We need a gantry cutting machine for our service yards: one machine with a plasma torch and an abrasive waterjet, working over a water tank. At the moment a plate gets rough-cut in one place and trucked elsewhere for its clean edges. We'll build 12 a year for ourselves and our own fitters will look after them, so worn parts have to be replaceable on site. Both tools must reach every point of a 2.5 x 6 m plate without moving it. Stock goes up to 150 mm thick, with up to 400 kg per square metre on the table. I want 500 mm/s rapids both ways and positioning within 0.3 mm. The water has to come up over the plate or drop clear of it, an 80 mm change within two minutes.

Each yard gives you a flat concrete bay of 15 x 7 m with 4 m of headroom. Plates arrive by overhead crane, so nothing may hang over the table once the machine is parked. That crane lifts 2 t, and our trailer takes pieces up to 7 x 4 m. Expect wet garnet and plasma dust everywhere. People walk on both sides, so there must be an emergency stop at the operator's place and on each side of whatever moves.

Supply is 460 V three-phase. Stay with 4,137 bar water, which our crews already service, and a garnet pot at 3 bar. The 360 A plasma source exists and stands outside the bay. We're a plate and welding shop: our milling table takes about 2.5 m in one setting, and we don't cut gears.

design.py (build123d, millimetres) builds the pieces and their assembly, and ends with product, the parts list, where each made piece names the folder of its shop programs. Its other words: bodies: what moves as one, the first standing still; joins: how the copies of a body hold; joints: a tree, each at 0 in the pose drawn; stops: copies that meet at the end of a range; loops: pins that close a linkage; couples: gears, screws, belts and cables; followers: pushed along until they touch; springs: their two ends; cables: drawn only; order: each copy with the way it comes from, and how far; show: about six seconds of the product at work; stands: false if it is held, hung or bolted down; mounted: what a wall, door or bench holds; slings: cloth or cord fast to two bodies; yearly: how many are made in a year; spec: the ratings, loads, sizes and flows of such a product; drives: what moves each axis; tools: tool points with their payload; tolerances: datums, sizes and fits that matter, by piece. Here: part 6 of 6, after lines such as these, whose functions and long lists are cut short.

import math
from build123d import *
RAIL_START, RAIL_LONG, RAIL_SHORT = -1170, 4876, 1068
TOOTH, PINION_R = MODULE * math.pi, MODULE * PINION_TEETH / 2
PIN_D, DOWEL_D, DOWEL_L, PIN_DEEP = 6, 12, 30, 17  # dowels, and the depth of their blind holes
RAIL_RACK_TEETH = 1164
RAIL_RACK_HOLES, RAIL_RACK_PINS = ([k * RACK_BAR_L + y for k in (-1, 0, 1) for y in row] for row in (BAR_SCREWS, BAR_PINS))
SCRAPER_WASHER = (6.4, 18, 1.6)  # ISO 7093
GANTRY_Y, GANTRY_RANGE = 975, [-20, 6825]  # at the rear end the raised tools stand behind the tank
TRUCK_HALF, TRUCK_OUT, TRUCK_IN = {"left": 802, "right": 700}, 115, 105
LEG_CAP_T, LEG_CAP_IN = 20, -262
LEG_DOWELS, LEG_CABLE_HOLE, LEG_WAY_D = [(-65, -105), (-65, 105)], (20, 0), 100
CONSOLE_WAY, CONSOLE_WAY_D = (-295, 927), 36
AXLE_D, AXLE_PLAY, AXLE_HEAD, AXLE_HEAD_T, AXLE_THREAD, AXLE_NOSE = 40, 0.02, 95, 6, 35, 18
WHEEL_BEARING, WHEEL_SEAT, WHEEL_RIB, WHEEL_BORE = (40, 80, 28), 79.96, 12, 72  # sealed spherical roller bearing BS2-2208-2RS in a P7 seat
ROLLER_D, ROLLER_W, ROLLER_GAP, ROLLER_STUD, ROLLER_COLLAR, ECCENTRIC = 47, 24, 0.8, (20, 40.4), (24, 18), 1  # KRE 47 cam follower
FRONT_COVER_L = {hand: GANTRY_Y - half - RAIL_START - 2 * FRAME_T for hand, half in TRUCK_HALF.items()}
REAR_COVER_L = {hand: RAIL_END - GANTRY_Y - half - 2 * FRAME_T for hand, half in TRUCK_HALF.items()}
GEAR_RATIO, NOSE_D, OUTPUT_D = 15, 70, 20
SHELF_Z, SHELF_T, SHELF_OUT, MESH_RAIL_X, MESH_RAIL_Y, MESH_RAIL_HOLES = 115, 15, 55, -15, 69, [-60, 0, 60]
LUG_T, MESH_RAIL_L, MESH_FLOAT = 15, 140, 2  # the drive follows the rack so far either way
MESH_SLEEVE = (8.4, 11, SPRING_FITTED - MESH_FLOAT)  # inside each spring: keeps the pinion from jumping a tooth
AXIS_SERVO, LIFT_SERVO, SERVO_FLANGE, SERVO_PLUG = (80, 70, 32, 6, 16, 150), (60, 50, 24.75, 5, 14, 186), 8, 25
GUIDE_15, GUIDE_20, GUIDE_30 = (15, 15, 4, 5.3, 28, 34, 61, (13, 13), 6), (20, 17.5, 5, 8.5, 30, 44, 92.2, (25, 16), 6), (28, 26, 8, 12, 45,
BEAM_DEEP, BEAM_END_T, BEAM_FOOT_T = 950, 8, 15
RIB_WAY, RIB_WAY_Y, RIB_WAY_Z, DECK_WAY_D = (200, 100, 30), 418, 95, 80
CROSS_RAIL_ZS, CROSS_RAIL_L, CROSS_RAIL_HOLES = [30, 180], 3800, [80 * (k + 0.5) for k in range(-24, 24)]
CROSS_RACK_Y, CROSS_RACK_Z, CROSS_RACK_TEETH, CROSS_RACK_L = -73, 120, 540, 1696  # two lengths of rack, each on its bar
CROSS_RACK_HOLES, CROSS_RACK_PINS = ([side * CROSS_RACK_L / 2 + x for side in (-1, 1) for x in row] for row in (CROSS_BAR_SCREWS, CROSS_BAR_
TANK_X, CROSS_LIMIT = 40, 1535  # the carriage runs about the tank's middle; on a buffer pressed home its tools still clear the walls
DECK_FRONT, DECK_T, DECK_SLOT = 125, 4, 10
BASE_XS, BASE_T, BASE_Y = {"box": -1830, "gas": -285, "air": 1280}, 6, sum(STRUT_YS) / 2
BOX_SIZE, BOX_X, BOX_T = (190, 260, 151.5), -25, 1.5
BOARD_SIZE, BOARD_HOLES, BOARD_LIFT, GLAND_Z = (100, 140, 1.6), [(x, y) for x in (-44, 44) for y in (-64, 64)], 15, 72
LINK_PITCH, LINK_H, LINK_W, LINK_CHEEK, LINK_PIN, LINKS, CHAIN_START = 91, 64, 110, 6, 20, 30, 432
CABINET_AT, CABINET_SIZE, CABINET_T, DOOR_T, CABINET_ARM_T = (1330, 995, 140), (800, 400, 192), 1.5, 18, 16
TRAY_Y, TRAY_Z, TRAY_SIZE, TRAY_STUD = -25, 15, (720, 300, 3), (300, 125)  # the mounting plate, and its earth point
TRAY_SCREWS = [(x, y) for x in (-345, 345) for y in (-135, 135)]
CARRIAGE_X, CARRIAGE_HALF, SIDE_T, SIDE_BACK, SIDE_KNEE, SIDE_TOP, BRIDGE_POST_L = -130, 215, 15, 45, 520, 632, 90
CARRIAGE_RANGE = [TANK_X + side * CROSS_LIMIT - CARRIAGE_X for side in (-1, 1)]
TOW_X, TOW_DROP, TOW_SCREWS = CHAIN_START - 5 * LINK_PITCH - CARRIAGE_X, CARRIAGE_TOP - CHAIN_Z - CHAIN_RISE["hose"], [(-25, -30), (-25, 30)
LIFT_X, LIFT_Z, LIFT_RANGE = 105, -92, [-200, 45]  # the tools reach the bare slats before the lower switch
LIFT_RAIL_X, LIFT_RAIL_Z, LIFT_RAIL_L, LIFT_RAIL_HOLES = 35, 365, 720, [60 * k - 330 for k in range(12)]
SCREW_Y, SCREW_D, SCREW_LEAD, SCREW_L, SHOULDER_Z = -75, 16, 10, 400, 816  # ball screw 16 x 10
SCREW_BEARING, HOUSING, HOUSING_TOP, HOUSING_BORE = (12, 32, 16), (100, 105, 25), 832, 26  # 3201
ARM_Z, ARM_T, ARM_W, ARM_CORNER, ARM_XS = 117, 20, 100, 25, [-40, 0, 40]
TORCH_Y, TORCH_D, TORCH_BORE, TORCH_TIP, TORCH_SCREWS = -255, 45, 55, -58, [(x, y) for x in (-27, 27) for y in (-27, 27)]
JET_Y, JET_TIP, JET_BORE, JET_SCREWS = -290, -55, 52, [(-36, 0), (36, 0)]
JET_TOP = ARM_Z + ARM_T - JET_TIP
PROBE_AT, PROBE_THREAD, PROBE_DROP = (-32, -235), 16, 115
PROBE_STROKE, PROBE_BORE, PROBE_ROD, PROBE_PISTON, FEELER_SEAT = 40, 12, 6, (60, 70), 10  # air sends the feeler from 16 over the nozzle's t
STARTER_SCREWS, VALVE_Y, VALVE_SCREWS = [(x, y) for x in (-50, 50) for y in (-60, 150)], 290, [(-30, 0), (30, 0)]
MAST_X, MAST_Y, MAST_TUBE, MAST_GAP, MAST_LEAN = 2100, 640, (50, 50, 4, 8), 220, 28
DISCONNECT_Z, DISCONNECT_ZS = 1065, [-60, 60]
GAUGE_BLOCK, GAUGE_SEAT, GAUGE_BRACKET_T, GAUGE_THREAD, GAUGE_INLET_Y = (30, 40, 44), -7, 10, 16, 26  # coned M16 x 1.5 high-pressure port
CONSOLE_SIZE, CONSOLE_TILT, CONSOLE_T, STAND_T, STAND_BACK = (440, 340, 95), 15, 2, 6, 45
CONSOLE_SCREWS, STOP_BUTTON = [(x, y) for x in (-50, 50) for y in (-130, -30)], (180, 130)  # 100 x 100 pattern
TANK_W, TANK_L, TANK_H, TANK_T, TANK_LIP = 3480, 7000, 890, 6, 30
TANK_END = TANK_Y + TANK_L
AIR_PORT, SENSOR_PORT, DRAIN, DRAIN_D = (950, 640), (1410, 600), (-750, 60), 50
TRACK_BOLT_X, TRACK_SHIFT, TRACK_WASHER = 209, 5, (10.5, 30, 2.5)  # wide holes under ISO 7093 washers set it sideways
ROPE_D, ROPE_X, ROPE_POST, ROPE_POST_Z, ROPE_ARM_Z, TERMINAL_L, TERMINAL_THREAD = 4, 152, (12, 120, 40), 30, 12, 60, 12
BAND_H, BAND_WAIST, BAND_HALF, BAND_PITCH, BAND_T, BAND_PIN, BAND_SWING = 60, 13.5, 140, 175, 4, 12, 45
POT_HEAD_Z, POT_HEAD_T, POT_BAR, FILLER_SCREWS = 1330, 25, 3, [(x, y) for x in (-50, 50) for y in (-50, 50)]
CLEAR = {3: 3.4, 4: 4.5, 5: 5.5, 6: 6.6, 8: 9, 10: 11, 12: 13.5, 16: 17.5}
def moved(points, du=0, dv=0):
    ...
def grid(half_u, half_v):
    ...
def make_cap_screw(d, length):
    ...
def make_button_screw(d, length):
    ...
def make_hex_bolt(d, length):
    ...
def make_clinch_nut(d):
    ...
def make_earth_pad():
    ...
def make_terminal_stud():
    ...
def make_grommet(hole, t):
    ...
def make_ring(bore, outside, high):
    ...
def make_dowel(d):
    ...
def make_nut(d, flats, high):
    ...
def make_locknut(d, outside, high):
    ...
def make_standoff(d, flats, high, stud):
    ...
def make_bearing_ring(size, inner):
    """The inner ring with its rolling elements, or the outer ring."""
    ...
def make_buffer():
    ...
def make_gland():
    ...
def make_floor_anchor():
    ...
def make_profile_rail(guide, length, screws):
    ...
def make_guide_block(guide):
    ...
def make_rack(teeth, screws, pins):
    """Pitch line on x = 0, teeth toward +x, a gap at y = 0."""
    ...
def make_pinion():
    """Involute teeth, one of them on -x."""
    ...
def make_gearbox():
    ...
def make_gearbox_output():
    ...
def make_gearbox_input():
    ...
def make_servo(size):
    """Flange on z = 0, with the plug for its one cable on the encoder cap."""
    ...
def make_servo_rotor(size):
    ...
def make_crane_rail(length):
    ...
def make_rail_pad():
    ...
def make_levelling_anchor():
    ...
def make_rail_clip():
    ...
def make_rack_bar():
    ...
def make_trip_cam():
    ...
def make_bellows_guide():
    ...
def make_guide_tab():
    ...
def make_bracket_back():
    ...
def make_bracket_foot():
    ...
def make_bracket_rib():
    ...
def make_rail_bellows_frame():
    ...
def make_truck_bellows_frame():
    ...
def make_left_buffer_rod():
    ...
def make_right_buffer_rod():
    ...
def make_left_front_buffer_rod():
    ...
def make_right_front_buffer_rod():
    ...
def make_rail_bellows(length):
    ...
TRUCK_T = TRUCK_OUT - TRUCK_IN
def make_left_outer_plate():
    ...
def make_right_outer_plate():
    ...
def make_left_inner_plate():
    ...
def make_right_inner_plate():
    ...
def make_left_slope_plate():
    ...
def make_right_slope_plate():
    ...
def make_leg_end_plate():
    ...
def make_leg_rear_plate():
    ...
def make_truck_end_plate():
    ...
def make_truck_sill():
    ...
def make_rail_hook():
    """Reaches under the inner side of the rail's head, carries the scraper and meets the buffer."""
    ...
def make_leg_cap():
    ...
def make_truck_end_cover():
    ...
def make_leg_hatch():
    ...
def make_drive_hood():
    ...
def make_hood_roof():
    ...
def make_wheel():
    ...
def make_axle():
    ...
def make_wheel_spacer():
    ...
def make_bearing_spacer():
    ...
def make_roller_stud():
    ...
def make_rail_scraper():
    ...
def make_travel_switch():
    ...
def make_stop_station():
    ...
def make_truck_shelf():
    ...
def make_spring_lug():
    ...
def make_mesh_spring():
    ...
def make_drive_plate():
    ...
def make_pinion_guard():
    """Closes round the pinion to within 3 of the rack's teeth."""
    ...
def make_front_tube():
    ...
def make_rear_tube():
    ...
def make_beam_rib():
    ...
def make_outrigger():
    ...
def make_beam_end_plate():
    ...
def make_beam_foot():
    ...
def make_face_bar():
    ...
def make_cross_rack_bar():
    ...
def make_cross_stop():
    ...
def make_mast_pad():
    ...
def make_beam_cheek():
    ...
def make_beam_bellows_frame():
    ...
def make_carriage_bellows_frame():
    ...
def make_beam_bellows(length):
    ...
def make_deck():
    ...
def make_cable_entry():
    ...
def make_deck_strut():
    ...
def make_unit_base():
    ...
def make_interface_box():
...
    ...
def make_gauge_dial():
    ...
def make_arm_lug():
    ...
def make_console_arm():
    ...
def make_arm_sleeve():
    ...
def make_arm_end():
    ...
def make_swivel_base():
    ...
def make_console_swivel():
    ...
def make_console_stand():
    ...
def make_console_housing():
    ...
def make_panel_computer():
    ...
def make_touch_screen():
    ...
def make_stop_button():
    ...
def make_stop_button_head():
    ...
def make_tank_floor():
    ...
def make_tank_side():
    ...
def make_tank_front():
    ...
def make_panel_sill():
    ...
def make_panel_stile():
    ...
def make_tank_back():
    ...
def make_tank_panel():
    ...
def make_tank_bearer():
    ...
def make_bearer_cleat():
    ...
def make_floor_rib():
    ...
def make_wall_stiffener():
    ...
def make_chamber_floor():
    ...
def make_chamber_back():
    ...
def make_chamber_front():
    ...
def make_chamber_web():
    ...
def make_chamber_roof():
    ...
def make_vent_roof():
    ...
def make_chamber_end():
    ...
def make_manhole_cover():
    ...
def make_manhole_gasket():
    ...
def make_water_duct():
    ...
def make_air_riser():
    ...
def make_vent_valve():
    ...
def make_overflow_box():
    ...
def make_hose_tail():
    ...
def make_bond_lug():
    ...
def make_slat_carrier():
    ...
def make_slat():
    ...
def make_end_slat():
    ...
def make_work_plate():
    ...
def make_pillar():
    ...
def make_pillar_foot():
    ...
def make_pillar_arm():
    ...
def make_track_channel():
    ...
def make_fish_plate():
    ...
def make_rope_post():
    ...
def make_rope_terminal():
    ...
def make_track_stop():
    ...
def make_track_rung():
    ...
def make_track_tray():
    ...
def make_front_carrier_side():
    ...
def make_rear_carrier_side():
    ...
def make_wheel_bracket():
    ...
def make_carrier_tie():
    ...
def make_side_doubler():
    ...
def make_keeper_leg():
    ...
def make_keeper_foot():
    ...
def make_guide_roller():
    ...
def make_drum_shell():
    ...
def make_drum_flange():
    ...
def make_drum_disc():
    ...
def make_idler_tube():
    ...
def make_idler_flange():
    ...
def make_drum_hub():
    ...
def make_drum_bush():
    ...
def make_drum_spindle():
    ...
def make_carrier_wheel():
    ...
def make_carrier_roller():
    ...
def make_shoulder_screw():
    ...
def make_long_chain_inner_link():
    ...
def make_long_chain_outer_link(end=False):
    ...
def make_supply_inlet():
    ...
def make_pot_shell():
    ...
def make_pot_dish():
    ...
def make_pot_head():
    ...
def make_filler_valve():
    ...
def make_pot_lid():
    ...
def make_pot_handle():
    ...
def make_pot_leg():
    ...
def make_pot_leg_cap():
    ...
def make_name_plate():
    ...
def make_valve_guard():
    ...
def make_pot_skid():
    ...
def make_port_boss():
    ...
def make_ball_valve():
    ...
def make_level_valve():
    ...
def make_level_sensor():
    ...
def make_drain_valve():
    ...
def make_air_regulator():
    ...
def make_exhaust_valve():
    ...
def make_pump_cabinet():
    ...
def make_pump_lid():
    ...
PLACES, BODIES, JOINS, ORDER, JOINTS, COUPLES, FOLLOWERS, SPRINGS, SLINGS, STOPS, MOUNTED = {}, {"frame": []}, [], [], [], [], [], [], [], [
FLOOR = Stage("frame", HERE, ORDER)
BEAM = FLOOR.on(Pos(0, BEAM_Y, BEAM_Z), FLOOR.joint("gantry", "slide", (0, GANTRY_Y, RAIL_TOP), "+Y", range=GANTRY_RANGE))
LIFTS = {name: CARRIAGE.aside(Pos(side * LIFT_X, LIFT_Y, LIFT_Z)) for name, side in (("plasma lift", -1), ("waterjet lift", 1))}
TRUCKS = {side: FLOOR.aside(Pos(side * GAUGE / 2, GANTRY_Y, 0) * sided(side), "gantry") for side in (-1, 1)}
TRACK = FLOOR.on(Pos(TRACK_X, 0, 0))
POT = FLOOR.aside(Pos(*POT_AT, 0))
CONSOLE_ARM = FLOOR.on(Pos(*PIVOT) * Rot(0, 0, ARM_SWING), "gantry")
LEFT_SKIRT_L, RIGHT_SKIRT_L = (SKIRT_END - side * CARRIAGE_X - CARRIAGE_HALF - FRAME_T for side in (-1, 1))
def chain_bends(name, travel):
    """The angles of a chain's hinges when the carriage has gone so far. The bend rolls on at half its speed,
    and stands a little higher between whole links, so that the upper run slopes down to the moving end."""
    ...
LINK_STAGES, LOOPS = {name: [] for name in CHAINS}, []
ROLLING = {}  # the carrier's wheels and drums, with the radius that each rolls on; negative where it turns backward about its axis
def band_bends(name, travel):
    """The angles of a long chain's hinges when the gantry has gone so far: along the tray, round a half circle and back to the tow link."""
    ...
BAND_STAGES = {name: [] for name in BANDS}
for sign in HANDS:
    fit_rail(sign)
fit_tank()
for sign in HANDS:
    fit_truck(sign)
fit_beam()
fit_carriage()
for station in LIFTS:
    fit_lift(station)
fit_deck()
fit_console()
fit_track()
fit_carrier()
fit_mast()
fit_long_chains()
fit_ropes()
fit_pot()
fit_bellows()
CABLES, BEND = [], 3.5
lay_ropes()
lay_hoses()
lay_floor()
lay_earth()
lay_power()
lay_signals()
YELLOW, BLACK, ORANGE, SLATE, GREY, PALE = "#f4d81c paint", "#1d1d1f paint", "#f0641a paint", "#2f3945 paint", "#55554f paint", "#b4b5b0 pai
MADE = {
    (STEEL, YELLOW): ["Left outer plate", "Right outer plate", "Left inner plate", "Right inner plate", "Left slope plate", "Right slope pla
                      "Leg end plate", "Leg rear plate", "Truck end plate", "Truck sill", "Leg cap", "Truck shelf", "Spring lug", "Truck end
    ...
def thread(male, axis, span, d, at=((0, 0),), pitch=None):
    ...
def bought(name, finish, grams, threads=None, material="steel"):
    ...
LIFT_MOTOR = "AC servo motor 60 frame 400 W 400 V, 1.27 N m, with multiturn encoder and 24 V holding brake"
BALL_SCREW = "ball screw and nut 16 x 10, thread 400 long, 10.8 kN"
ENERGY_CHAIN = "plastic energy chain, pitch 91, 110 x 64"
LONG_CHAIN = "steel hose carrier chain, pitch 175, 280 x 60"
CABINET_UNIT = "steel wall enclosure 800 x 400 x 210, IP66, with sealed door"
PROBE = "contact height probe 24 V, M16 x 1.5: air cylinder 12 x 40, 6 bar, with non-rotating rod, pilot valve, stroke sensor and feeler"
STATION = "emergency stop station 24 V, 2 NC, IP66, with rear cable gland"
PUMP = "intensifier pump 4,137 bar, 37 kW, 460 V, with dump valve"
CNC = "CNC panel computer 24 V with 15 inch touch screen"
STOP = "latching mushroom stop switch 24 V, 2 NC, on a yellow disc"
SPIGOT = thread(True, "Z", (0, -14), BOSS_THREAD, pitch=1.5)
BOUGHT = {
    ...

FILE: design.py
    "Lift servo": bought(LIFT_MOTOR, "aluminium", 1400, material="aluminium"),
    "Lift servo rotor": bought(LIFT_MOTOR, "ground steel", 450),
    "Mesh rail": bought("profile rail and carriage 20, long", "ground steel", 310),
    "Guide block 20": bought("profile rail and carriage 20, long", "ground steel", 390, thread(False, "Z", (GUIDE_20[4], GUIDE_20[4] - GUIDE_20[8]), 5, grid(*GUIDE_20[7]))),
    "Lift rail": bought("profile rail and carriage 15, standard", "ground steel", 1040),
    "Guide block 15": bought("profile rail and carriage 15, standard", "ground steel", 180, thread(False, "Z", (GUIDE_15[4], GUIDE_15[4] - GUIDE_15[8]), 4, grid(*GUIDE_15[7]))),
    "Cross rail": bought("profile rail and carriage 30, standard", "ground steel", 17000),
    "Guide block 30": bought("profile rail and carriage 30, standard", "ground steel", 880, thread(False, "Z", (GUIDE_30[4], GUIDE_30[4] - GUIDE_30[8]), 8, grid(*GUIDE_30[7]))),
    "Wheel bearing outer": bought("sealed spherical roller bearing BS2-2208-2RS, 40 x 80 x 28", "ground steel", 260),
    "Wheel bearing inner": bought("sealed spherical roller bearing BS2-2208-2RS, 40 x 80 x 28", "ground steel", 310),
    "Axle locknut": bought("precision locknut ZM 35, M35 x 1.5, with locking pegs", "blackened steel", 100, thread(False, "Z", (0, 12), AXLE_THREAD, pitch=1.5)),
    "Side roller stud": bought("cam follower bearing KRE 47, eccentric stud", "ground steel", 190, thread(True, "Z", (ROLLER_COLLAR[1] + 1, ROLLER_STUD[1]), ROLLER_STUD[0], pitch=1.5)),
    "Side roller": bought("cam follower bearing KRE 47, eccentric stud", "ground steel", 220),
    "Travel switch": bought("inductive limit switch 24 V, long body, M12 plug", "black plastic", 220, material="PA6"),
    "Cross switch": bought("inductive limit switch 24 V, block, M12 plug", "red plastic", 110, material="PA6"),
    "Sensor hub": bought("passive distribution block 24 V, 8 keyed M12 sockets", "yellow plastic", 220, material="PA6"),
    "Lift sensor": bought("flat inductive limit switch 24 V", "black plastic", 12, material="PA6"),
    "Dowel": {"bought": "ISO2338 12x30"},
    "Locating pin": {"bought": "ISO2338 6x30"},
    "Side roller nut": {"bought": "ISO4035 M20x1.5"},
    "Nut M8": {"bought": "ISO4032 M8"},
    "Nut M10": {"bought": "ISO4032 M10"},
    "Track washer": bought("large washer 10.5 x 30 x 2.5", "zinc steel", 12),
    "Rope terminal": bought("swaged stud terminal M6 for 4 mm wire rope, with lock nut", "stainless steel", 20, thread(True, "Z", (0, -TERMINAL_THREAD), 6), "stainless steel"),
    "Jam nut M12": {"bought": "ISO4035 M12"},
    "Clinch nut M6": {"bought": "CLINCH M6"},
    "Terminal stud": bought("earth weld stud M10 x 25 with nuts, toothed washers and ring lug", "bright steel", 45),
    "Mesh sleeve": bought("steel spacer sleeve 11 x 8.4 x 50", "zinc steel", 16),
    "Nut M16": {"bought": "ISO4032 M16"},
    "Ball screw": bought(BALL_SCREW, "bright steel", 570, thread(True, "Z", (16, 28), 12, pitch=1)),
    "Ball nut": bought(BALL_SCREW, "grey steel", 240),
    "Screw bearing outer": bought("double-row angular contact ball bearing 3201 2RS, 12 x 32 x 16", "ground steel", 30),
    "Screw bearing inner": bought("double-row angular contact ball bearing 3201 2RS, 12 x 32 x 16", "ground steel", 28),
    "Screw locknut": bought("precision locknut ZM 12, M12 x 1, with locking pegs", "blackened steel", 12, thread(False, "Z", (0, 8), 12, pitch=1)),
    "Coupling": bought("bellows coupling 30 x 42 with clamp hubs, 10 to 14", "aluminium", 55, material="aluminium"),
    "Breakaway mount": bought("magnetic breakaway torch clamp with crash switches", "aluminium", 1900, thread(False, "Z", (0, 12), 6, TORCH_SCREWS), "aluminium"),
    "Plasma torch": bought("water-cooled plasma machine torch 360 A", "stainless steel", 1500, material="stainless steel"),
    "Torch cap": bought("water-cooled plasma machine torch 360 A", "brass", 400, material="brass"),
    "Waterjet head": bought("abrasive waterjet head 4,137 bar", "stainless steel", 1100, thread(False, "Z", (JET_TOP, JET_TOP + 12), 6, JET_SCREWS) + thread(False, "Z", (JET_TOP + 12, JET_TOP - 6), 20, pitch=1.5), "stainless steel"),
    "Water valve": bought("on-off valve 4,137 bar, air-operated, with 24 V pilot solenoid", "aluminium", 550, thread(True, "Z", (0, -14), 20, pitch=1.5), "aluminium"),
    "Height probe": bought(PROBE, "stainless steel", 372, thread(True, "Z", (0, -ARM_T), PROBE_THREAD, pitch=1.5), "stainless steel"),
    "Probe rod": bought(PROBE, "stainless steel", 48, thread(True, "Z", (-PROBE_DROP, -PROBE_DROP - FEELER_SEAT + 2), 4), "stainless steel"),
    "Probe feeler": bought(PROBE, "stainless steel", 15, thread(False, "Z", (0, -FEELER_SEAT), 4), "stainless steel"),
    "Hopper valve": bought("garnet mini hopper with metering disc", "black plastic", 350, material="aluminium"),
    "Hopper": bought("garnet mini hopper with metering disc", "aluminium", 400, material="aluminium"),
    "Pressure tee": bought("high-pressure coupling block 9.5 to 6.35, 4,137 bar", "blackened steel", 380, material="stainless steel"),
    "Whip elbow": bought("high-pressure swivel elbow 9.5, 4,137 bar", "stainless steel", 480, thread(True, "Z", (0, -15), 10), "stainless steel"),
    "Arc starter": bought("remote plasma arc starter", BLACK, 13000, thread(False, "Z", (0, 12), 6, STARTER_SCREWS)),
    "Gas valves": bought("twin gas solenoid valve block 24 V", "brass", 1300, material="brass"),
    "Gas box": bought("plasma gas control box 24 V with regulators", "#2b2c2a paint", 6000),
    "Gas regulators": bought("plasma gas control box 24 V with regulators", "brass", 1200, material="brass"),
    "Gas union": bought("plasma gas control box 24 V with regulators", "brass", 80, material="brass"),
    "Air receiver": bought("air receiver 20 l, 11 bar, on a base", "#b9c6d3 paint", 14000),
    "Drive cabinet": bought(CABINET_UNIT, PALE, 10500, thread(False, "Z", (TRAY_Z - TRAY_SIZE[2], CABINET_T), 6, moved(TRAY_SCREWS, 0, TRAY_Y))),
    "Cabinet door": bought(CABINET_UNIT, PALE, 5000),
    "Servo amplifier": bought("servo amplifier 460 V, 3 A, 9 A peak, with safe torque off", "grey plastic", 1500, material="aluminium"),
    "Control supply": bought("enclosed power supply 460 V to 24 V 240 W, 10 A", "aluminium", 1100, material="aluminium"),
    "Safety relay": bought("two-channel safety relay 24 V with instant and 0.5 s delayed contacts", "yellow plastic", 350, material="PA6"),
    "Main contactor": bought("contactor 460 V 32 A with fuses, coil 24 V", "grey plastic", 1200, material="PA6"),
    "Disconnect": bought("enclosed fused disconnect switch 460 V 30 A", BLACK, 6500, thread(False, "X", (0, -14), 8, [(s * MAST_GAP / 2, z) for s in (-1, 1) for z in DISCONNECT_ZS])),
    "Supply inlet": bought("fused supply connector box 460 V 100 A with lockable main switch and hose bulkheads", GREY, 3000),
    "Deck grommet": bought("rubber grommet for an 80 hole", "black rubber", 25, material="rubber EPDM"),
    "Leg grommet": bought("rubber grommet for a 100 hole", "black rubber", 75, material="rubber EPDM"),
    "Truck grommet": bought("rubber grommet for a 36 hole", "black rubber", 10, material="rubber EPDM"),
    "Cable entry": bought("slotted rubber grommet for a 200 x 100 opening", "black rubber", 250, material="rubber EPDM"),
    "Board standoff": bought("hexagon standoff M3 x 15, male and female", "brass", 3, thread(True, "Z", (0, -BASE_T), 3) + thread(False, "Z", (BOARD_LIFT, BOARD_LIFT - 7.5), 3), "brass"),
    "Box pillar": bought("hexagon standoff M4 x 150, male and female", "zinc steel", 64, thread(True, "Z", (0, -BASE_T), 4) + thread(False, "Z", (150, 140), 4)),
    "Bridge post": bought("hexagon standoff M6 x 90, male and female", "blackened steel", 103, thread(True, "Z", (0, -12), 6) + thread(False, "Z", (BRIDGE_POST_L, BRIDGE_POST_L - 15), 6)),
    "Cable gland": bought("brass cable gland M20 x 1.5, cable 7 to 13 mm, IP68", "nickel", 35, thread(True, "Z", (0, -8), 20, pitch=1.5), "brass"),
    "Gland nut": bought("hex lock nut M20x1.5, 24 across flats, 3 high", "nickel", 5, thread(False, "Z", (0, 3), 20, pitch=1.5), "brass"),
    "Chain fixed end": bought(ENERGY_CHAIN, "black plastic", 170, material="PA6-GF30"),
    "Chain link": bought(ENERGY_CHAIN, "black plastic", 190, material="PA6-GF30"),
    "Chain moving end": bought(ENERGY_CHAIN, "black plastic", 170, thread(False, "Z", (TOW_DROP, TOW_DROP - 10), 5, TOW_SCREWS), "PA6-GF30"),
    "Gauge block": bought("high-pressure gauge elbow 6.35 to M16 x 1.5, 4,137 bar", "stainless steel", 390, thread(False, "Y", (0, 16), GAUGE_THREAD, pitch=1.5), "stainless steel"),
    "Cable tie": bought("nylon cable tie 4.8 x 300", "black plastic", 2, material="PA6"),
    "Pressure gauge": bought("pressure gauge 130, 0 to 6,000 bar, back entry", "stainless steel", 1200, thread(True, "Z", (0, -15), GAUGE_THREAD, pitch=1.5), "stainless steel"),
    "Gauge dial": bought("pressure gauge 130, 0 to 6,000 bar, back entry", "white paint", 60, material="aluminium"),
    "Panel computer": bought(CNC, "#2c3138 paint", 6500, thread(False, "Z", (CONSOLE_T, CONSOLE_T + 12), 6, CONSOLE_SCREWS), "aluminium"),
    "Touch screen": bought(CNC, "#8d958f plastic", 300, material="PC"),
    "Stop button": bought(STOP, "yellow plastic", 46, thread(True, "Z", (0, -10), 22, pitch=1.5), "PA6"),
    "Stop button head": bought(STOP, "red plastic", 14, material="PA6"),
    "Stop station": bought(STATION, "yellow plastic", 190, material="PC"),
    "Stop station head": bought(STATION, "red plastic", 14, material="PA6"),
    "Drum bush": bought("flanged sintered bronze bush 20 x 26 x 28", "bronze", 48, material="sintered bronze"),
    "Carrier wheel": bought("nylon wheel 150 x 20, plain bore 16", "#cfcac2 plastic", 320, material="PA6"),
    "Carrier roller": bought("nylon wheel 50 x 20, plain bore 16", "black plastic", 45, material="PA6"),
    "Shoulder screw": bought("shoulder screw 16 x 25, M12", "blackened steel", 90, thread(True, "Z", (0, -18), 12)),
    "Guide roller": bought("flanged nylon guide roller 29 x 25, flange 50, plain bore 16", "black plastic", 24, material="PA6"),
    "Long chain inner link": bought(LONG_CHAIN, "#b5b6a8 paint", 1370),
    "Long chain outer link": bought(LONG_CHAIN, "#b5b6a8 paint", 1320),
    "Long chain end link": bought(LONG_CHAIN, "#b5b6a8 paint", 1310),
    "Ball valve": bought("ball valve M16 x 1.5, bore 10", "nickel", 320, SPIGOT, "brass"),
    "Level valve": bought("solenoid air valve 24 V, M16 x 1.5, bore 10, with check valve", "nickel", 520, SPIGOT, "brass"),
    "Vent valve": bought("direct-acting solenoid angle valve 24 V, DN 50, with weld end", BLACK, 4200),
    "Level sensor": bought("flush pressure transmitter 24 V, 0 to 0.1 bar, M16 x 1.5", "stainless steel", 200, SPIGOT, "stainless steel"),
    "Hose tail": bought("weld-on hose tail DN 50", BLACK, 420),
    "Drain valve": bought("ball valve DN 50 with weld ends and stainless ball", BLACK, 4500),
    "Air regulator": bought("air filter regulator with gauge, 10 bar", "black plastic", 700, SPIGOT, "aluminium"),
    "Exhaust valve": bought("blow-down valve with silencer and 3 bar safety valve", "aluminium", 800, SPIGOT, "aluminium"),
    "Filler valve": bought("pop-up filling valve 100 for a blast pot, with sealed flange", "stainless steel", 2200, material="stainless steel"),
    "Pump cabinet": bought(PUMP, "#d2c9bc paint", 1075000),
    "Pump lid": bought(PUMP, "#191516 plastic", 25000, material="PC"),
    "Work plate": {**bought("hot-rolled steel plate 12 mm, rusty", "#b98a6c paint", 706000), "prop": True},
}
BOUGHT["Panel computer"]["threads"] += thread(False, "Z", (CONSOLE_SIZE[2] + 6, CONSOLE_SIZE[2]), 22, [STOP_BUTTON], 1.5)
STANDARDS = {"Cap screw": "ISO4762", "Button screw": "ISO7380", "Black button screw": "ISO7380", "Hex bolt": "ISO4017"}
PIECES = {name: {"folder": name.lower().replace(" ", "_"), "material": material, "finish": finish} for (material, finish), names in MADE.items() for name in names}
PIECES["Axle"]["threads"] = thread(True, "Z", (2 * TRUCK_OUT + 2, 2 * TRUCK_OUT - 1 + AXLE_NOSE), AXLE_THREAD, pitch=1.5)
PIECES["Mesh spring"] = {"folder": "mesh_spring", "material": "spring steel", "finish": "blackened steel"}
PIECES.update(BOUGHT)
for fastener in PLACES:
    kind, _, size = fastener.rpartition(" ")
    if kind in STANDARDS:
        PIECES[fastener] = {"bought": f"{STANDARDS[kind]} {size}", "finish": "blackened steel" if kind.startswith("Black") else "zinc steel"}

SHOW = []
STEPS_A_LINK = 2


def rolled(stages, bends, travel):
    return {link.body: round(now - drawn, 4) for name in stages for link, now, drawn in zip(stages[name], bends(name, travel), bends(name, 0)) if link.body not in ("frame", "gantry")}


def traverse(start, end, seconds):
    (x0, y0), (x1, y1) = ((across * LINK_PITCH, along * BAND_PITCH / 2) for across, along in (start, end))
    count = STEPS_A_LINK * max(abs(b - a) for a, b in zip(start, end))
    for k in range(1, count + 1):
        x, y, move = x0 + (x1 - x0) * k / count, y0 + (y1 - y0) * k / count, {}
        if x1 != x0:
            move |= {"carriage": x, **rolled(LINK_STAGES, chain_bends, x)}
        if y1 != y0:
            drums = {joint: round(math.degrees(y / 2 / r), 2) for joint, r in ROLLING.items()}
            move |= {"gantry": y, **rolled(BAND_STAGES, band_bends, y), **drums}
        SHOW.append({"move": move, "seconds": round(seconds / count, 4), "steady": True})


traverse((0, 0), (4, 4), 0.62)
SHOW.append({"move": {"plasma lift": -152}, "seconds": 0.9})
traverse((4, 4), (8, 8), 0.62)
SHOW.append({"move": {"plasma lift": 0, "waterjet lift": -140}, "seconds": 0.9})
SHOW.append({"move": {"height probe": -35}, "seconds": 0.4})
SHOW.append({"move": {"height probe": 0, "waterjet lift": -156}, "seconds": 0.4})
traverse((8, 8), (3, 13), 0.78)
SHOW.append({"move": {"waterjet lift": 0}, "seconds": 0.9})

# Forces at the joints, from motor torque, gearing and efficiency
AXIS_FORCE = round(3.2 * GEAR_RATIO * 0.95 / (PINION_R / 1000), -1)
AXIS_PEAK = 110 / (PINION_R / 1000)  # the amplifiers are limited to what the gearbox bears
LIFT_FORCE = round(1.27 * math.tau * 0.9 / (SCREW_LEAD / 1000), -2)
PROBE_FORCE = round(0.6 * math.pi / 4 * (PROBE_BORE**2 - PROBE_ROD**2) * 0.9)  # 6 bar on the rod's side of the piston


def copies(name, piece):
    return [place * piece for place in PLACES[name]]


if __name__ == "__main__":
    assembly = Compound(children=[
        *copies("Folding way cover bellows front left", make_rail_bellows(FRONT_COVER_L["left"])),  # Folding way cover bellows front left
        *copies("Folding way cover bellows rear left", make_rail_bellows(REAR_COVER_L["left"])),  # Folding way cover bellows rear left
        *copies("Folding way cover bellows front right", make_rail_bellows(FRONT_COVER_L["right"])),  # Folding way cover bellows front right
        *copies("Folding way cover bellows rear right", make_rail_bellows(REAR_COVER_L["right"])),  # Folding way cover bellows rear right
        *copies("Folding way cover bellows left", make_beam_bellows(LEFT_SKIRT_L)),  # Folding way cover bellows left
        *copies("Folding way cover bellows right", make_beam_bellows(RIGHT_SKIRT_L)),  # Folding way cover bellows right
        *copies("Rail pad", make_rail_pad()),  # Rail pad
        *copies("Levelling anchor", make_levelling_anchor()),  # Levelling anchor
        *copies("Crane rail", make_crane_rail(RAIL_LONG)),  # Crane rail
        *copies("Short crane rail", make_crane_rail(RAIL_SHORT)),  # Short crane rail
        *copies("Rail clip", make_rail_clip()),  # Rail clip
        *copies("Rack bar", make_rack_bar()),  # Rack bar
        *copies("Rail rack", make_rack(RAIL_RACK_TEETH, RAIL_RACK_HOLES, RAIL_RACK_PINS)),  # Rail rack
        *copies("Locating pin", make_dowel(PIN_D)),  # Locating pin
        *copies("Trip cam", make_trip_cam()),  # Trip cam
        *copies("Bellows guide", make_bellows_guide()),  # Bellows guide
        *copies("Bracket back", make_bracket_back()),  # Bracket back
        *copies("Bracket foot", make_bracket_foot()),  # Bracket foot
        *copies("Bracket rib", make_bracket_rib()),  # Bracket rib
        *copies("Rail bellows frame", make_rail_bellows_frame()),  # Rail bellows frame
        *copies("Left front buffer rod", make_left_front_buffer_rod()),  # Left front buffer rod
        *copies("Buffer", make_buffer()),  # Buffer
        *copies("Floor anchor", make_floor_anchor()),  # Floor anchor
        *copies("Guide tab", make_guide_tab()),  # Guide tab
        *copies("Left buffer rod", make_left_buffer_rod()),  # Left buffer rod
        *copies("Right front buffer rod", make_right_front_buffer_rod()),  # Right front buffer rod
        *copies("Right buffer rod", make_right_buffer_rod()),  # Right buffer rod
        *copies("Tank floor", make_tank_floor()),  # Tank floor
        *copies("Tank side", make_tank_side()),  # Tank side
        *copies("Tank front", make_tank_front()),  # Tank front
        *copies("Panel sill", make_panel_sill()),  # Panel sill
        *copies("Panel stile", make_panel_stile()),  # Panel stile
        *copies("Bearer cleat", make_bearer_cleat()),  # Bearer cleat
        *copies("Floor rib", make_floor_rib()),  # Floor rib
        *copies("Earth pad", make_earth_pad()),  # Earth pad
        *copies("Chamber floor", make_chamber_floor()),  # Chamber floor
        *copies("Chamber front", make_chamber_front()),  # Chamber front
        *copies("Chamber back", make_chamber_back()),  # Chamber back
        *copies("Chamber web", make_chamber_web()),  # Chamber web
        *copies("Vent roof", make_vent_roof()),  # Vent roof
        *copies("Water duct", make_water_duct()),  # Water duct
        *copies("Tank bearer", make_tank_bearer()),  # Tank bearer
        *copies("Wall stiffener", make_wall_stiffener()),  # Wall stiffener
        *copies("Bond lug", make_bond_lug()),  # Bond lug
        *copies("Chamber end", make_chamber_end()),  # Chamber end
        *copies("Chamber roof", make_chamber_roof()),  # Chamber roof
        *copies("Tank back", make_tank_back()),  # Tank back
        *copies("Port boss", make_port_boss()),  # Port boss
        *copies("Drain valve", make_drain_valve()),  # Drain valve
        *copies("Terminal stud", make_terminal_stud()),  # Terminal stud
        *copies("Air riser", make_air_riser()),  # Air riser
        *copies("Vent valve", make_vent_valve()),  # Vent valve
        *copies("Overflow box", make_overflow_box()),  # Overflow box
        *copies("Hose tail", make_hose_tail()),  # Hose tail
        *copies("Manhole gasket", make_manhole_gasket()),  # Manhole gasket
        *copies("Manhole cover", make_manhole_cover()),  # Manhole cover
        *copies("Level valve", make_level_valve()),  # Level valve
        *copies("Level sensor", make_level_sensor()),  # Level sensor
        *copies("Tank panel", make_tank_panel()),  # Tank panel
        *copies("Slat carrier", make_slat_carrier()),  # Slat carrier
        *copies("End slat", make_end_slat()),  # End slat
        *copies("Slat", make_slat()),  # Slat
        *copies("Work plate", make_work_plate()),  # Work plate
        *copies("Left inner plate", make_left_inner_plate()),  # Left inner plate
        *copies("Truck shelf", make_truck_shelf()),  # Truck shelf
        *copies("Spring lug", make_spring_lug()),  # Spring lug
        *copies("Leg end plate", make_leg_end_plate()),  # Leg end plate
        *copies("Leg rear plate", make_leg_rear_plate()),  # Leg rear plate
        *copies("Left slope plate", make_left_slope_plate()),  # Left slope plate
        *copies("Truck sill", make_truck_sill()),  # Truck sill
        *copies("Truck end plate", make_truck_end_plate()),  # Truck end plate
        *copies("Left outer plate", make_left_outer_plate()),  # Left outer plate
        *copies("Leg cap", make_leg_cap()),  # Leg cap
        *copies("Wheel", make_wheel()),  # Wheel
        *copies("Bearing spacer", make_bearing_spacer()),  # Bearing spacer
        *copies("Wheel bearing outer", make_bearing_ring(WHEEL_BEARING, False)),  # Wheel bearing outer
        *copies("Wheel bearing inner", make_bearing_ring(WHEEL_BEARING, True)),  # Wheel bearing inner
        *copies("Wheel spacer", make_wheel_spacer()),  # Wheel spacer
        *copies("Axle", make_axle()),  # Axle
        *copies("Axle locknut", make_locknut(AXLE_THREAD, 52, 12)),  # Axle locknut
        *copies("Side roller stud", make_roller_stud()),  # Side roller stud
        *copies("Side roller", make_ring(24.06, ROLLER_D, ROLLER_W)),  # Side roller
        *copies("Side roller nut", make_nut(ROLLER_STUD[0], 30, 10)),  # Side roller nut
        *copies("Truck end cover", make_truck_end_cover()),  # Truck end cover
        *copies("Mesh rail", make_profile_rail(GUIDE_20, MESH_RAIL_L, MESH_RAIL_HOLES)),  # Mesh rail
        *copies("Guide block 20", make_guide_block(GUIDE_20)),  # Guide block 20
        *copies("Drive plate", make_drive_plate()),  # Drive plate
        *copies("Gearbox", make_gearbox()),  # Gearbox
        *copies("Gearbox output", make_gearbox_output()),  # Gearbox output
        *copies("Gearbox input", make_gearbox_input()),  # Gearbox input
        *copies("Axis servo", make_servo(AXIS_SERVO)),  # Axis servo
        *copies("Axis servo rotor", make_servo_rotor(AXIS_SERVO)),  # Axis servo rotor
        *copies("Pinion", make_pinion()),  # Pinion
        *copies("Pinion washer", make_ring(CLEAR[6], 28, 2)),  # Pinion washer
        *copies("Mesh spring", make_mesh_spring()),  # Mesh spring
        *copies("Mesh sleeve", make_ring(*MESH_SLEEVE)),  # Mesh sleeve
        *copies("Pinion guard", make_pinion_guard()),  # Pinion guard
        *copies("Travel switch", make_travel_switch()),  # Travel switch
        *copies("Stop station", make_stop_station()),  # Stop station
        *copies("Stop station head", make_stop_button_head()),  # Stop station head
        *copies("Drive hood", make_drive_hood()),  # Drive hood
        *copies("Hood roof", make_hood_roof()),  # Hood roof
        *copies("Leg hatch", make_leg_hatch()),  # Leg hatch
        *copies("Rail hook", make_rail_hook()),  # Rail hook
        *copies("Rail scraper", make_rail_scraper()),  # Rail scraper
        *copies("Scraper washer", make_ring(*SCRAPER_WASHER)),  # Scraper washer
        *copies("Truck bellows frame", make_truck_bellows_frame()),  # Truck bellows frame
        *copies("Right inner plate", make_right_inner_plate()),  # Right inner plate
        *copies("Right slope plate", make_right_slope_plate()),  # Right slope plate
        *copies("Right outer plate", make_right_outer_plate()),  # Right outer plate
        *copies("Arm lug", make_arm_lug()),  # Arm lug
        *copies("Truck grommet", make_grommet(CONSOLE_WAY_D, TRUCK_T)),  # Truck grommet
        *copies("Front tube", make_front_tube()),  # Front tube
        *copies("Beam rib", make_beam_rib()),  # Beam rib
        *copies("Rear tube", make_rear_tube()),  # Rear tube
        *copies("Outrigger", make_outrigger()),  # Outrigger
        *copies("Cabinet arm", make_cabinet_arm()),  # Cabinet arm
        *copies("Face bar", make_face_bar()),  # Face bar
        *copies("Cross rack bar", make_cross_rack_bar()),  # Cross rack bar
        *copies("Beam end plate", make_beam_end_plate()),  # Beam end plate
        *copies("Beam foot", make_beam_foot()),  # Beam foot
        *copies("Cross stop", make_cross_stop()),  # Cross stop
        *copies("Mast pad", make_mast_pad()),  # Mast pad
        *copies("Cable entry", make_cable_entry()),  # Cable entry
        *copies("Cross rack", make_rack(CROSS_RACK_TEETH, CROSS_RACK_HOLES, CROSS_RACK_PINS)),  # Cross rack
        *copies("Cross rail", make_profile_rail(GUIDE_30, CROSS_RAIL_L, CROSS_RAIL_HOLES)),  # Cross rail
        *copies("Guide block 30", make_guide_block(GUIDE_30)),  # Guide block 30
        *copies("Dowel", make_dowel(DOWEL_D)),  # Dowel
        *copies("Leg grommet", make_grommet(LEG_WAY_D, LEG_CAP_T + BEAM_FOOT_T)),  # Leg grommet
        *copies("Saddle", make_saddle()),  # Saddle
        *copies("Carriage shelf", make_carriage_shelf()),  # Carriage shelf
        *copies("Carriage side", make_carriage_side()),  # Carriage side
        *copies("Carriage bellows frame", make_carriage_bellows_frame()),  # Carriage bellows frame
        *copies("Cross switch", make_cross_switch()),  # Cross switch
        *copies("Carriage apron", make_carriage_apron()),  # Carriage apron
        *copies("Sensor hub", make_sensor_hub()),  # Sensor hub
        *copies("Lift column", make_lift_column()),  # Lift column
        *copies("Lift rail", make_profile_rail(GUIDE_15, LIFT_RAIL_L, LIFT_RAIL_HOLES)),  # Lift rail
        *copies("Guide block 15", make_guide_block(GUIDE_15)),  # Guide block 15
        *copies("Stop post", make_stop_post()),  # Stop post
        *copies("Lift sensor", make_lift_sensor()),  # Lift sensor
        *copies("Lift slide", make_lift_slide()),  # Lift slide
        *copies("Nut block", make_nut_block()),  # Nut block
        *copies("Torch arm", make_torch_arm()),  # Torch arm
        *copies("Ball screw", make_ball_screw()),  # Ball screw
        *copies("Ball nut", make_ball_nut()),  # Ball nut
        *copies("Bearing housing", make_bearing_housing()),  # Bearing housing
        *copies("Screw bearing outer", make_bearing_ring(SCREW_BEARING, False)),  # Screw bearing outer
        *copies("Screw bearing inner", make_bearing_ring(SCREW_BEARING, True)),  # Screw bearing inner
        *copies("Screw locknut", make_locknut(12, 22, 8)),  # Screw locknut
        *copies("Bearing cap", make_bearing_cap()),  # Bearing cap
        *copies("Coupling", make_coupling()),  # Coupling
        *copies("Motor plate", make_motor_plate()),  # Motor plate
        *copies("Lift servo", make_servo(LIFT_SERVO)),  # Lift servo
        *copies("Lift servo rotor", make_servo_rotor(LIFT_SERVO)),  # Lift servo rotor
        *copies("Lower cover", make_lower_cover()),  # Lower cover
        *copies("Lower cover side", make_lower_cover_side()),  # Lower cover side
        *copies("Cover floor", make_cover_floor()),  # Cover floor
        *copies("Upper cover", make_upper_cover()),  # Upper cover
        *copies("Upper cover side", make_upper_cover_side()),  # Upper cover side
        *copies("Breakaway mount", make_breakaway_mount()),  # Breakaway mount
        *copies("Plasma torch", make_plasma_torch()),  # Plasma torch
        *copies("Torch cap", make_torch_cap()),  # Torch cap
        *copies("Starter perch", make_starter_perch()),  # Starter perch
        *copies("Perch gusset", make_perch_gusset()),  # Perch gusset
        *copies("Arc starter", make_arc_starter()),  # Arc starter
        *copies("Gas valves", make_gas_valves()),  # Gas valves
        *copies("Jet arm", make_jet_arm()),  # Jet arm
        *copies("Whip bar", make_whip_bar()),  # Whip bar
        *copies("Waterjet head", make_waterjet_head()),  # Waterjet head
        *copies("Water valve", make_water_valve()),  # Water valve
        *copies("Height probe", make_height_probe()),  # Height probe
        *copies("Probe rod", make_probe_rod()),  # Probe rod
        *copies("Probe feeler", make_probe_feeler()),  # Probe feeler
        *copies("Hopper valve", make_hopper_valve()),  # Hopper valve
        *copies("Hopper", make_hopper()),  # Hopper
        *copies("Pressure tee", make_pressure_tee()),  # Pressure tee
        *copies("Deck", make_deck()),  # Deck
        *copies("Clinch nut M6", make_clinch_nut(6)),  # Clinch nut M6
        *copies("Deck grommet", make_grommet(DECK_WAY_D, DECK_T)),  # Deck grommet
        *copies("Deck strut", make_deck_strut()),  # Deck strut
        *copies("Chain trough", make_chain_trough()),  # Chain trough
        *copies("Whip foot", make_whip_foot()),  # Whip foot
        *copies("Whip post", make_whip_post()),  # Whip post
        *copies("Whip elbow", make_whip_elbow()),  # Whip elbow
        *copies("Unit base", make_unit_base()),  # Unit base
        *copies("Air receiver", make_air_receiver()),  # Air receiver
        *copies("Gas box", make_gas_box()),  # Gas box
        *copies("Gas regulators", make_gas_regulators()),  # Gas regulators
        *copies("Gas union", make_gas_union()),  # Gas union

        *copies("Board standoff", make_standoff(3, 5.5, BOARD_LIFT, BASE_T)),  # Board standoff
        *copies("Box pillar", make_standoff(4, 8, BOX_SIZE[2] - BOX_T, BASE_T)),  # Box pillar
        *copies("Interface board", make_interface_board()),  # Interface board
        *copies("Interface box", make_interface_box()),  # Interface box
        *copies("Cable gland", make_gland()),  # Cable gland
        *copies("Gland nut", make_nut(20, 24, 3)),  # Gland nut
        *copies("Chain fixed end", make_chain_link(fixed=True)),  # Chain fixed end
        *copies("Chain link", make_chain_link()),  # Chain link
        *copies("Chain moving end", make_chain_moving_end()),  # Chain moving end
        *copies("Chain bridge", make_chain_bridge()),  # Chain bridge
        *copies("Bridge post", make_bridge_post()),  # Bridge post
        *copies("Drive cabinet", make_drive_cabinet()),  # Drive cabinet
        *copies("Drive tray", make_drive_tray()),  # Drive tray
        *copies("Servo amplifier", make_module(60, 150)),  # Servo amplifier
        *copies("Control supply", make_module(100, 120)),  # Control supply
        *copies("Safety relay", make_module(45, 110)),  # Safety relay
        *copies("Main contactor", make_module(90, 130)),  # Main contactor
        *copies("Cabinet door", make_cabinet_door()),  # Cabinet door
        *copies("Console arm", make_console_arm()),  # Console arm
        *copies("Arm sleeve", make_arm_sleeve()),  # Arm sleeve
        *copies("Arm end", make_arm_end()),  # Arm end
        *copies("Nut M16", make_nut(16, 24, 14.8)),  # Nut M16
        *copies("Swivel base", make_swivel_base()),  # Swivel base
        *copies("Console swivel", make_console_swivel()),  # Console swivel
        *copies("Console stand", make_console_stand()),  # Console stand
        *copies("Console housing", make_console_housing()),  # Console housing
        *copies("Panel computer", make_panel_computer()),  # Panel computer
        *copies("Touch screen", make_touch_screen()),  # Touch screen
        *copies("Stop button", make_stop_button()),  # Stop button
        *copies("Stop button head", make_stop_button_head()),  # Stop button head
        *copies("Pillar foot", make_pillar_foot()),  # Pillar foot
        *copies("Pillar", make_pillar()),  # Pillar
        *copies("Pillar arm", make_pillar_arm()),  # Pillar arm
        *copies("Track channel", make_track_channel()),  # Track channel
        *copies("Track rung", make_track_rung()),  # Track rung
        *copies("Track tray", make_track_tray()),  # Track tray
        *copies("Track stop", make_track_stop()),  # Track stop
        *copies("Fish plate", make_fish_plate()),  # Fish plate
        *copies("Rope post", make_rope_post()),  # Rope post
        *copies("Rope terminal", make_rope_terminal()),  # Rope terminal
        *copies("Track washer", make_ring(*TRACK_WASHER)),  # Track washer
        *copies("Nut M10", make_nut(10, 16, 8.4)),  # Nut M10
        *copies("Supply inlet", make_supply_inlet()),  # Supply inlet
        *copies("Front carrier side", make_front_carrier_side()),  # Front carrier side
        *copies("Rear carrier side", make_rear_carrier_side()),  # Rear carrier side
        *copies("Keeper leg", make_keeper_leg()),  # Keeper leg
        *copies("Keeper foot", make_keeper_foot()),  # Keeper foot
        *copies("Wheel bracket", make_wheel_bracket()),  # Wheel bracket
        *copies("Side doubler", make_side_doubler()),  # Side doubler
        *copies("Carrier wheel", make_carrier_wheel()),  # Carrier wheel
        *copies("Shoulder screw", make_shoulder_screw()),  # Shoulder screw
        *copies("Jam nut M12", make_nut(12, 18, 6)),  # Jam nut M12
        *copies("Carrier roller", make_carrier_roller()),  # Carrier roller
        *copies("Carrier tie", make_carrier_tie()),  # Carrier tie
        *copies("Drum hub", make_drum_hub()),  # Drum hub
        *copies("Drum disc", make_drum_disc()),  # Drum disc
        *copies("Drum shell", make_drum_shell()),  # Drum shell
        *copies("Drum flange", make_drum_flange()),  # Drum flange
        *copies("Drum bush", make_drum_bush()),  # Drum bush
        *copies("Drum spindle", make_drum_spindle()),  # Drum spindle
        *copies("Idler flange", make_idler_flange()),  # Idler flange
        *copies("Idler tube", make_idler_tube()),  # Idler tube
        *copies("Guide roller", make_guide_roller()),  # Guide roller
        *copies("Mast foot", make_mast_foot()),  # Mast foot
        *copies("Mast strut", make_mast_strut()),  # Mast strut
        *copies("Mast rung", make_mast_rung()),  # Mast rung
        *copies("Mast upright", make_mast_upright()),  # Mast upright
        *copies("Mast sleeve", make_mast_sleeve()),  # Mast sleeve
        *copies("Mast web", make_mast_web()),  # Mast web
        *copies("Tow arm", make_tow_arm()),  # Tow arm
        *copies("Gauge bracket", make_gauge_bracket()),  # Gauge bracket
        *copies("Gauge block", make_gauge_block()),  # Gauge block
        *copies("Pressure gauge", make_pressure_gauge()),  # Pressure gauge
        *copies("Gauge dial", make_gauge_dial()),  # Gauge dial
        *copies("Disconnect", make_disconnect()),  # Disconnect
        *copies("Cable tie", make_cable_tie()),  # Cable tie
        *copies("Long chain end link", make_long_chain_outer_link(end=True)),  # Long chain end link
        *copies("Nut M8", make_nut(8, 13, 6.8)),  # Nut M8
        *copies("Long chain inner link", make_long_chain_inner_link()),  # Long chain inner link
        *copies("Long chain outer link", make_long_chain_outer_link()),  # Long chain outer link
        *copies("Pot shell", make_pot_shell()),  # Pot shell
        *copies("Pot dish", make_pot_dish()),  # Pot dish
        *copies("Pot head", make_pot_head()),  # Pot head
        *copies("Pot leg", make_pot_leg()),  # Pot leg
        *copies("Pot leg cap", make_pot_leg_cap()),  # Pot leg cap
        *copies("Name plate", make_name_plate()),  # Name plate
        *copies("Valve guard", make_valve_guard()),  # Valve guard
        *copies("Pot skid", make_pot_skid()),  # Pot skid
        *copies("Pot handle", make_pot_handle()),  # Pot handle
        *copies("Air regulator", make_air_regulator()),  # Air regulator
        *copies("Exhaust valve", make_exhaust_valve()),  # Exhaust valve
        *copies("Ball valve", make_ball_valve()),  # Ball valve
        *copies("Filler valve", make_filler_valve()),  # Filler valve
        *copies("Pot lid", make_pot_lid()),  # Pot lid
        *copies("Pump cabinet", make_pump_cabinet()),  # Pump cabinet
        *copies("Pump lid", make_pump_lid()),  # Pump lid
        *copies("Beam cheek", make_beam_cheek()),  # Beam cheek
        *copies("Beam bellows frame", make_beam_bellows_frame()),  # Beam bellows frame
        *copies("Black button screw M6x16", make_button_screw(6, 16)),  # Black button screw M6x16
        *copies("Button screw M4x10", make_button_screw(4, 10)),  # Button screw M4x10
        *copies("Button screw M5x6", make_button_screw(5, 6)),  # Button screw M5x6
        *copies("Button screw M5x10", make_button_screw(5, 10)),  # Button screw M5x10
        *copies("Button screw M6x10", make_button_screw(6, 10)),  # Button screw M6x10
        *copies("Button screw M6x12", make_button_screw(6, 12)),  # Button screw M6x12
        *copies("Button screw M6x16", make_button_screw(6, 16)),  # Button screw M6x16
        *copies("Button screw M6x20", make_button_screw(6, 20)),  # Button screw M6x20
        *copies("Button screw M6x40", make_button_screw(6, 40)),  # Button screw M6x40
        *copies("Button screw M6x50", make_button_screw(6, 50)),  # Button screw M6x50
        *copies("Button screw M8x16", make_button_screw(8, 16)),  # Button screw M8x16
        *copies("Button screw M8x20", make_button_screw(8, 20)),  # Button screw M8x20
        *copies("Cap screw M3x8", make_cap_screw(3, 8)),  # Cap screw M3x8
        *copies("Cap screw M4x8", make_cap_screw(4, 8)),  # Cap screw M4x8
        *copies("Cap screw M4x12", make_cap_screw(4, 12)),  # Cap screw M4x12
        *copies("Cap screw M4x20", make_cap_screw(4, 20)),  # Cap screw M4x20
        *copies("Cap screw M4x25", make_cap_screw(4, 25)),  # Cap screw M4x25
        *copies("Cap screw M4x40", make_cap_screw(4, 40)),  # Cap screw M4x40
        *copies("Cap screw M5x12", make_cap_screw(5, 12)),  # Cap screw M5x12
        *copies("Cap screw M5x16", make_cap_screw(5, 16)),  # Cap screw M5x16
        *copies("Cap screw M5x20", make_cap_screw(5, 20)),  # Cap screw M5x20
        *copies("Cap screw M5x25", make_cap_screw(5, 25)),  # Cap screw M5x25
        *copies("Cap screw M5x40", make_cap_screw(5, 40)),  # Cap screw M5x40
        *copies("Cap screw M6x16", make_cap_screw(6, 16)),  # Cap screw M6x16
        *copies("Cap screw M6x20", make_cap_screw(6, 20)),  # Cap screw M6x20
        *copies("Cap screw M6x25", make_cap_screw(6, 25)),  # Cap screw M6x25
        *copies("Cap screw M6x30", make_cap_screw(6, 30)),  # Cap screw M6x30
        *copies("Cap screw M6x35", make_cap_screw(6, 35)),  # Cap screw M6x35
        *copies("Cap screw M6x40", make_cap_screw(6, 40)),  # Cap screw M6x40
        *copies("Cap screw M8x16", make_cap_screw(8, 16)),  # Cap screw M8x16
        *copies("Cap screw M8x20", make_cap_screw(8, 20)),  # Cap screw M8x20
        *copies("Cap screw M8x25", make_cap_screw(8, 25)),  # Cap screw M8x25
        *copies("Cap screw M8x30", make_cap_screw(8, 30)),  # Cap screw M8x30
        *copies("Cap screw M8x40", make_cap_screw(8, 40)),  # Cap screw M8x40
        *copies("Cap screw M8x50", make_cap_screw(8, 50)),  # Cap screw M8x50
        *copies("Cap screw M8x60", make_cap_screw(8, 60)),  # Cap screw M8x60
        *copies("Cap screw M8x80", make_cap_screw(8, 80)),  # Cap screw M8x80
        *copies("Cap screw M12x35", make_cap_screw(12, 35)),  # Cap screw M12x35
        *copies("Hex bolt M10x20", make_hex_bolt(10, 20)),  # Hex bolt M10x20
        *copies("Hex bolt M10x30", make_hex_bolt(10, 30)),  # Hex bolt M10x30
        *copies("Hex bolt M12x20", make_hex_bolt(12, 20)),  # Hex bolt M12x20
        *copies("Hex bolt M12x40", make_hex_bolt(12, 40)),  # Hex bolt M12x40
        *copies("Hex bolt M16x35", make_hex_bolt(16, 35)),  # Hex bolt M16x35
        *copies("Hex bolt M16x180", make_hex_bolt(16, 180)),  # Hex bolt M16x180
    ])

product = {
    "name": "Gantry plasma and waterjet cutting machine",
    "yearly": 12,
    "pieces": PIECES,
    "bodies": BODIES,
    "joins": JOINS,
    "joints": JOINTS,
    "loops": LOOPS,
    "couples": COUPLES,
    "followers": FOLLOWERS,
    "springs": SPRINGS,
    "slings": SLINGS,
    "stops": [
        *STOPS,
        {"joint": "gantry", "at": GANTRY_RANGE[0], "between": ["Rail hook-1", "Buffer-1"]},
        {"joint": "gantry", "at": GANTRY_RANGE[1], "between": ["Rail hook-2", "Buffer-2"]},
        {"joint": "carriage", "at": CARRIAGE_RANGE[0], "between": ["Carriage side-1", "Buffer-5"]},
        {"joint": "carriage", "at": CARRIAGE_RANGE[1], "between": ["Carriage side-2", "Buffer-6"]},
        *[{"joint": name, "at": LIFT_RANGE[end], "between": [f"Stop post-{3 * k + 3}", f"Stop post-{3 * k + 1 + end}"]} for k, name in enumerate(LIFTS) for end in (0, 1)],
    ],
    "drives": [
        *[{"joint": "gantry", "by": [f"Axis servo-{k}", f"Axis servo rotor-{k}"], "rated": AXIS_FORCE, "peak": AXIS_PEAK, "speed": 593} for k in (1, 2)],
        {"joint": "carriage", "by": ["Axis servo-3", "Axis servo rotor-3"], "rated": AXIS_FORCE, "peak": AXIS_PEAK, "speed": 593},
        *[{"joint": name, "by": [f"Lift servo-{k}", f"Lift servo rotor-{k}"], "rated": LIFT_FORCE, "peak": 3 * LIFT_FORCE, "speed": 190, "brake": True} for k, name in enumerate(LIFTS, 1)],
        {"joint": "height probe", "by": ["Height probe-1", "Probe rod-1"], "rated": PROBE_FORCE, "peak": PROBE_FORCE, "speed": 150},
    ],
    "tools": [
        {"on": "Torch cap-1", "at": LIFTS["plasma lift"].spot(0, TORCH_Y, TORCH_TIP), "payload_kg": 10},
        {"on": "Waterjet head-1", "at": LIFTS["waterjet lift"].spot(0, JET_Y, JET_TIP), "payload_kg": 10},
    ],
    # 460 V three-phase, 30 A: fused supply inlet with the lockable main switch, front long chain, disconnect, main contactor in the cabinet (4 x 6 mm2, with earth); from its 10 A fuses to the five
    #   amplifiers (3 A each, 9 A peak), and ahead of the contacts to the control supply. The pump has a 63 A feeder of its own from the inlet (4 x 16 mm2).
    # Earth: a welded stud each on pillar, tank, mast, beam, drive tray and carriage; the cabinet by the tray's posts; motors, disconnect and pump by the earth core of their cables.
    # Motors: amplifier 1 left truck, 5 right truck, through the beam and legs; 2 carriage, 3 plasma lift, 4 waterjet lift, through the cable chain.
    #   One hybrid cable each (4 x 1.5 mm2, encoder pair, brake pair); the amplifiers' brake outputs release the lifts' 24 V brakes.
    # 24 V, 10 A: control supply to safety relay and amplifier logic (3.5 A with brakes), panel computer (2.5 A), gas box (1 A) and interface board (fused 2 A).
    #   The drive bus and the signals between board, gas box and panel computer are cores of these cables, drawn by way of the supply's terminals
    # Interface board: inputs for the left travel switch, and by the yellow cable and the sensor hub for the cross switch, four lift limits, the height probe and the
    #   torch's crash switch; outputs for the two gas valves and the water valve (0.4 A each) and the probe's pilot valve (0.1 A). The right travel switch goes to amplifier 5's limit input.
    # Water level: the panel computer reads the level sensor and switches the level valve (0.4 A) or the vent valve (1 A), by the control cable and the inlet.
    # Stop buttons on the console, behind each leg and on the pump: two channels in series to the safety relay. By the control cable in the long chain it stops arc and pump and opens the dump valve at once;
    #   the axes brake, and after 0.5 s it drops the main contactor and the amplifiers' safe torque off. That cable also carries arc start and arc voltage.
    # Cutting current, 360 A from a source in its own cabinet: inlet, long chain, hose chain, arc starter, torch lead; back by the work lead from its stud on the tank.
    "cables": CABLES,
    # These pairs are lined up and screwed tight, and their dowel holes are then reamed through both
    "tolerances": {"together": [["Saddle", "Carriage side"], ["Nut block", "Lift slide"], *[["Lift column", piece] for piece in ("Carriage apron", "Bearing housing", "Motor plate")]]},
    "order": ORDER,
    "show": SHOW,
    "stands": False,
    "mounted": MOUNTED,  # rails, end brackets and pillars are anchored; tank, air chamber, pot and pump only stand on the floor
    "spec": {
        "grams": 10_100_000,
        "volts": 460,
        "loads": [{"in": "Pot shell-1", "bar": POT_BAR}],
        # The tank's drain. The other lines are hoses, listed as cables without their bore
        "flows": [{"of": "water", "bar": 0.08, "in": [TANK_X + DRAIN[0], TANK_END - TANK_T / 2, DRAIN[1]], "out": [TANK_X + DRAIN[0], TANK_END + 175, DRAIN[1]], "bore": 40}],
    },
}
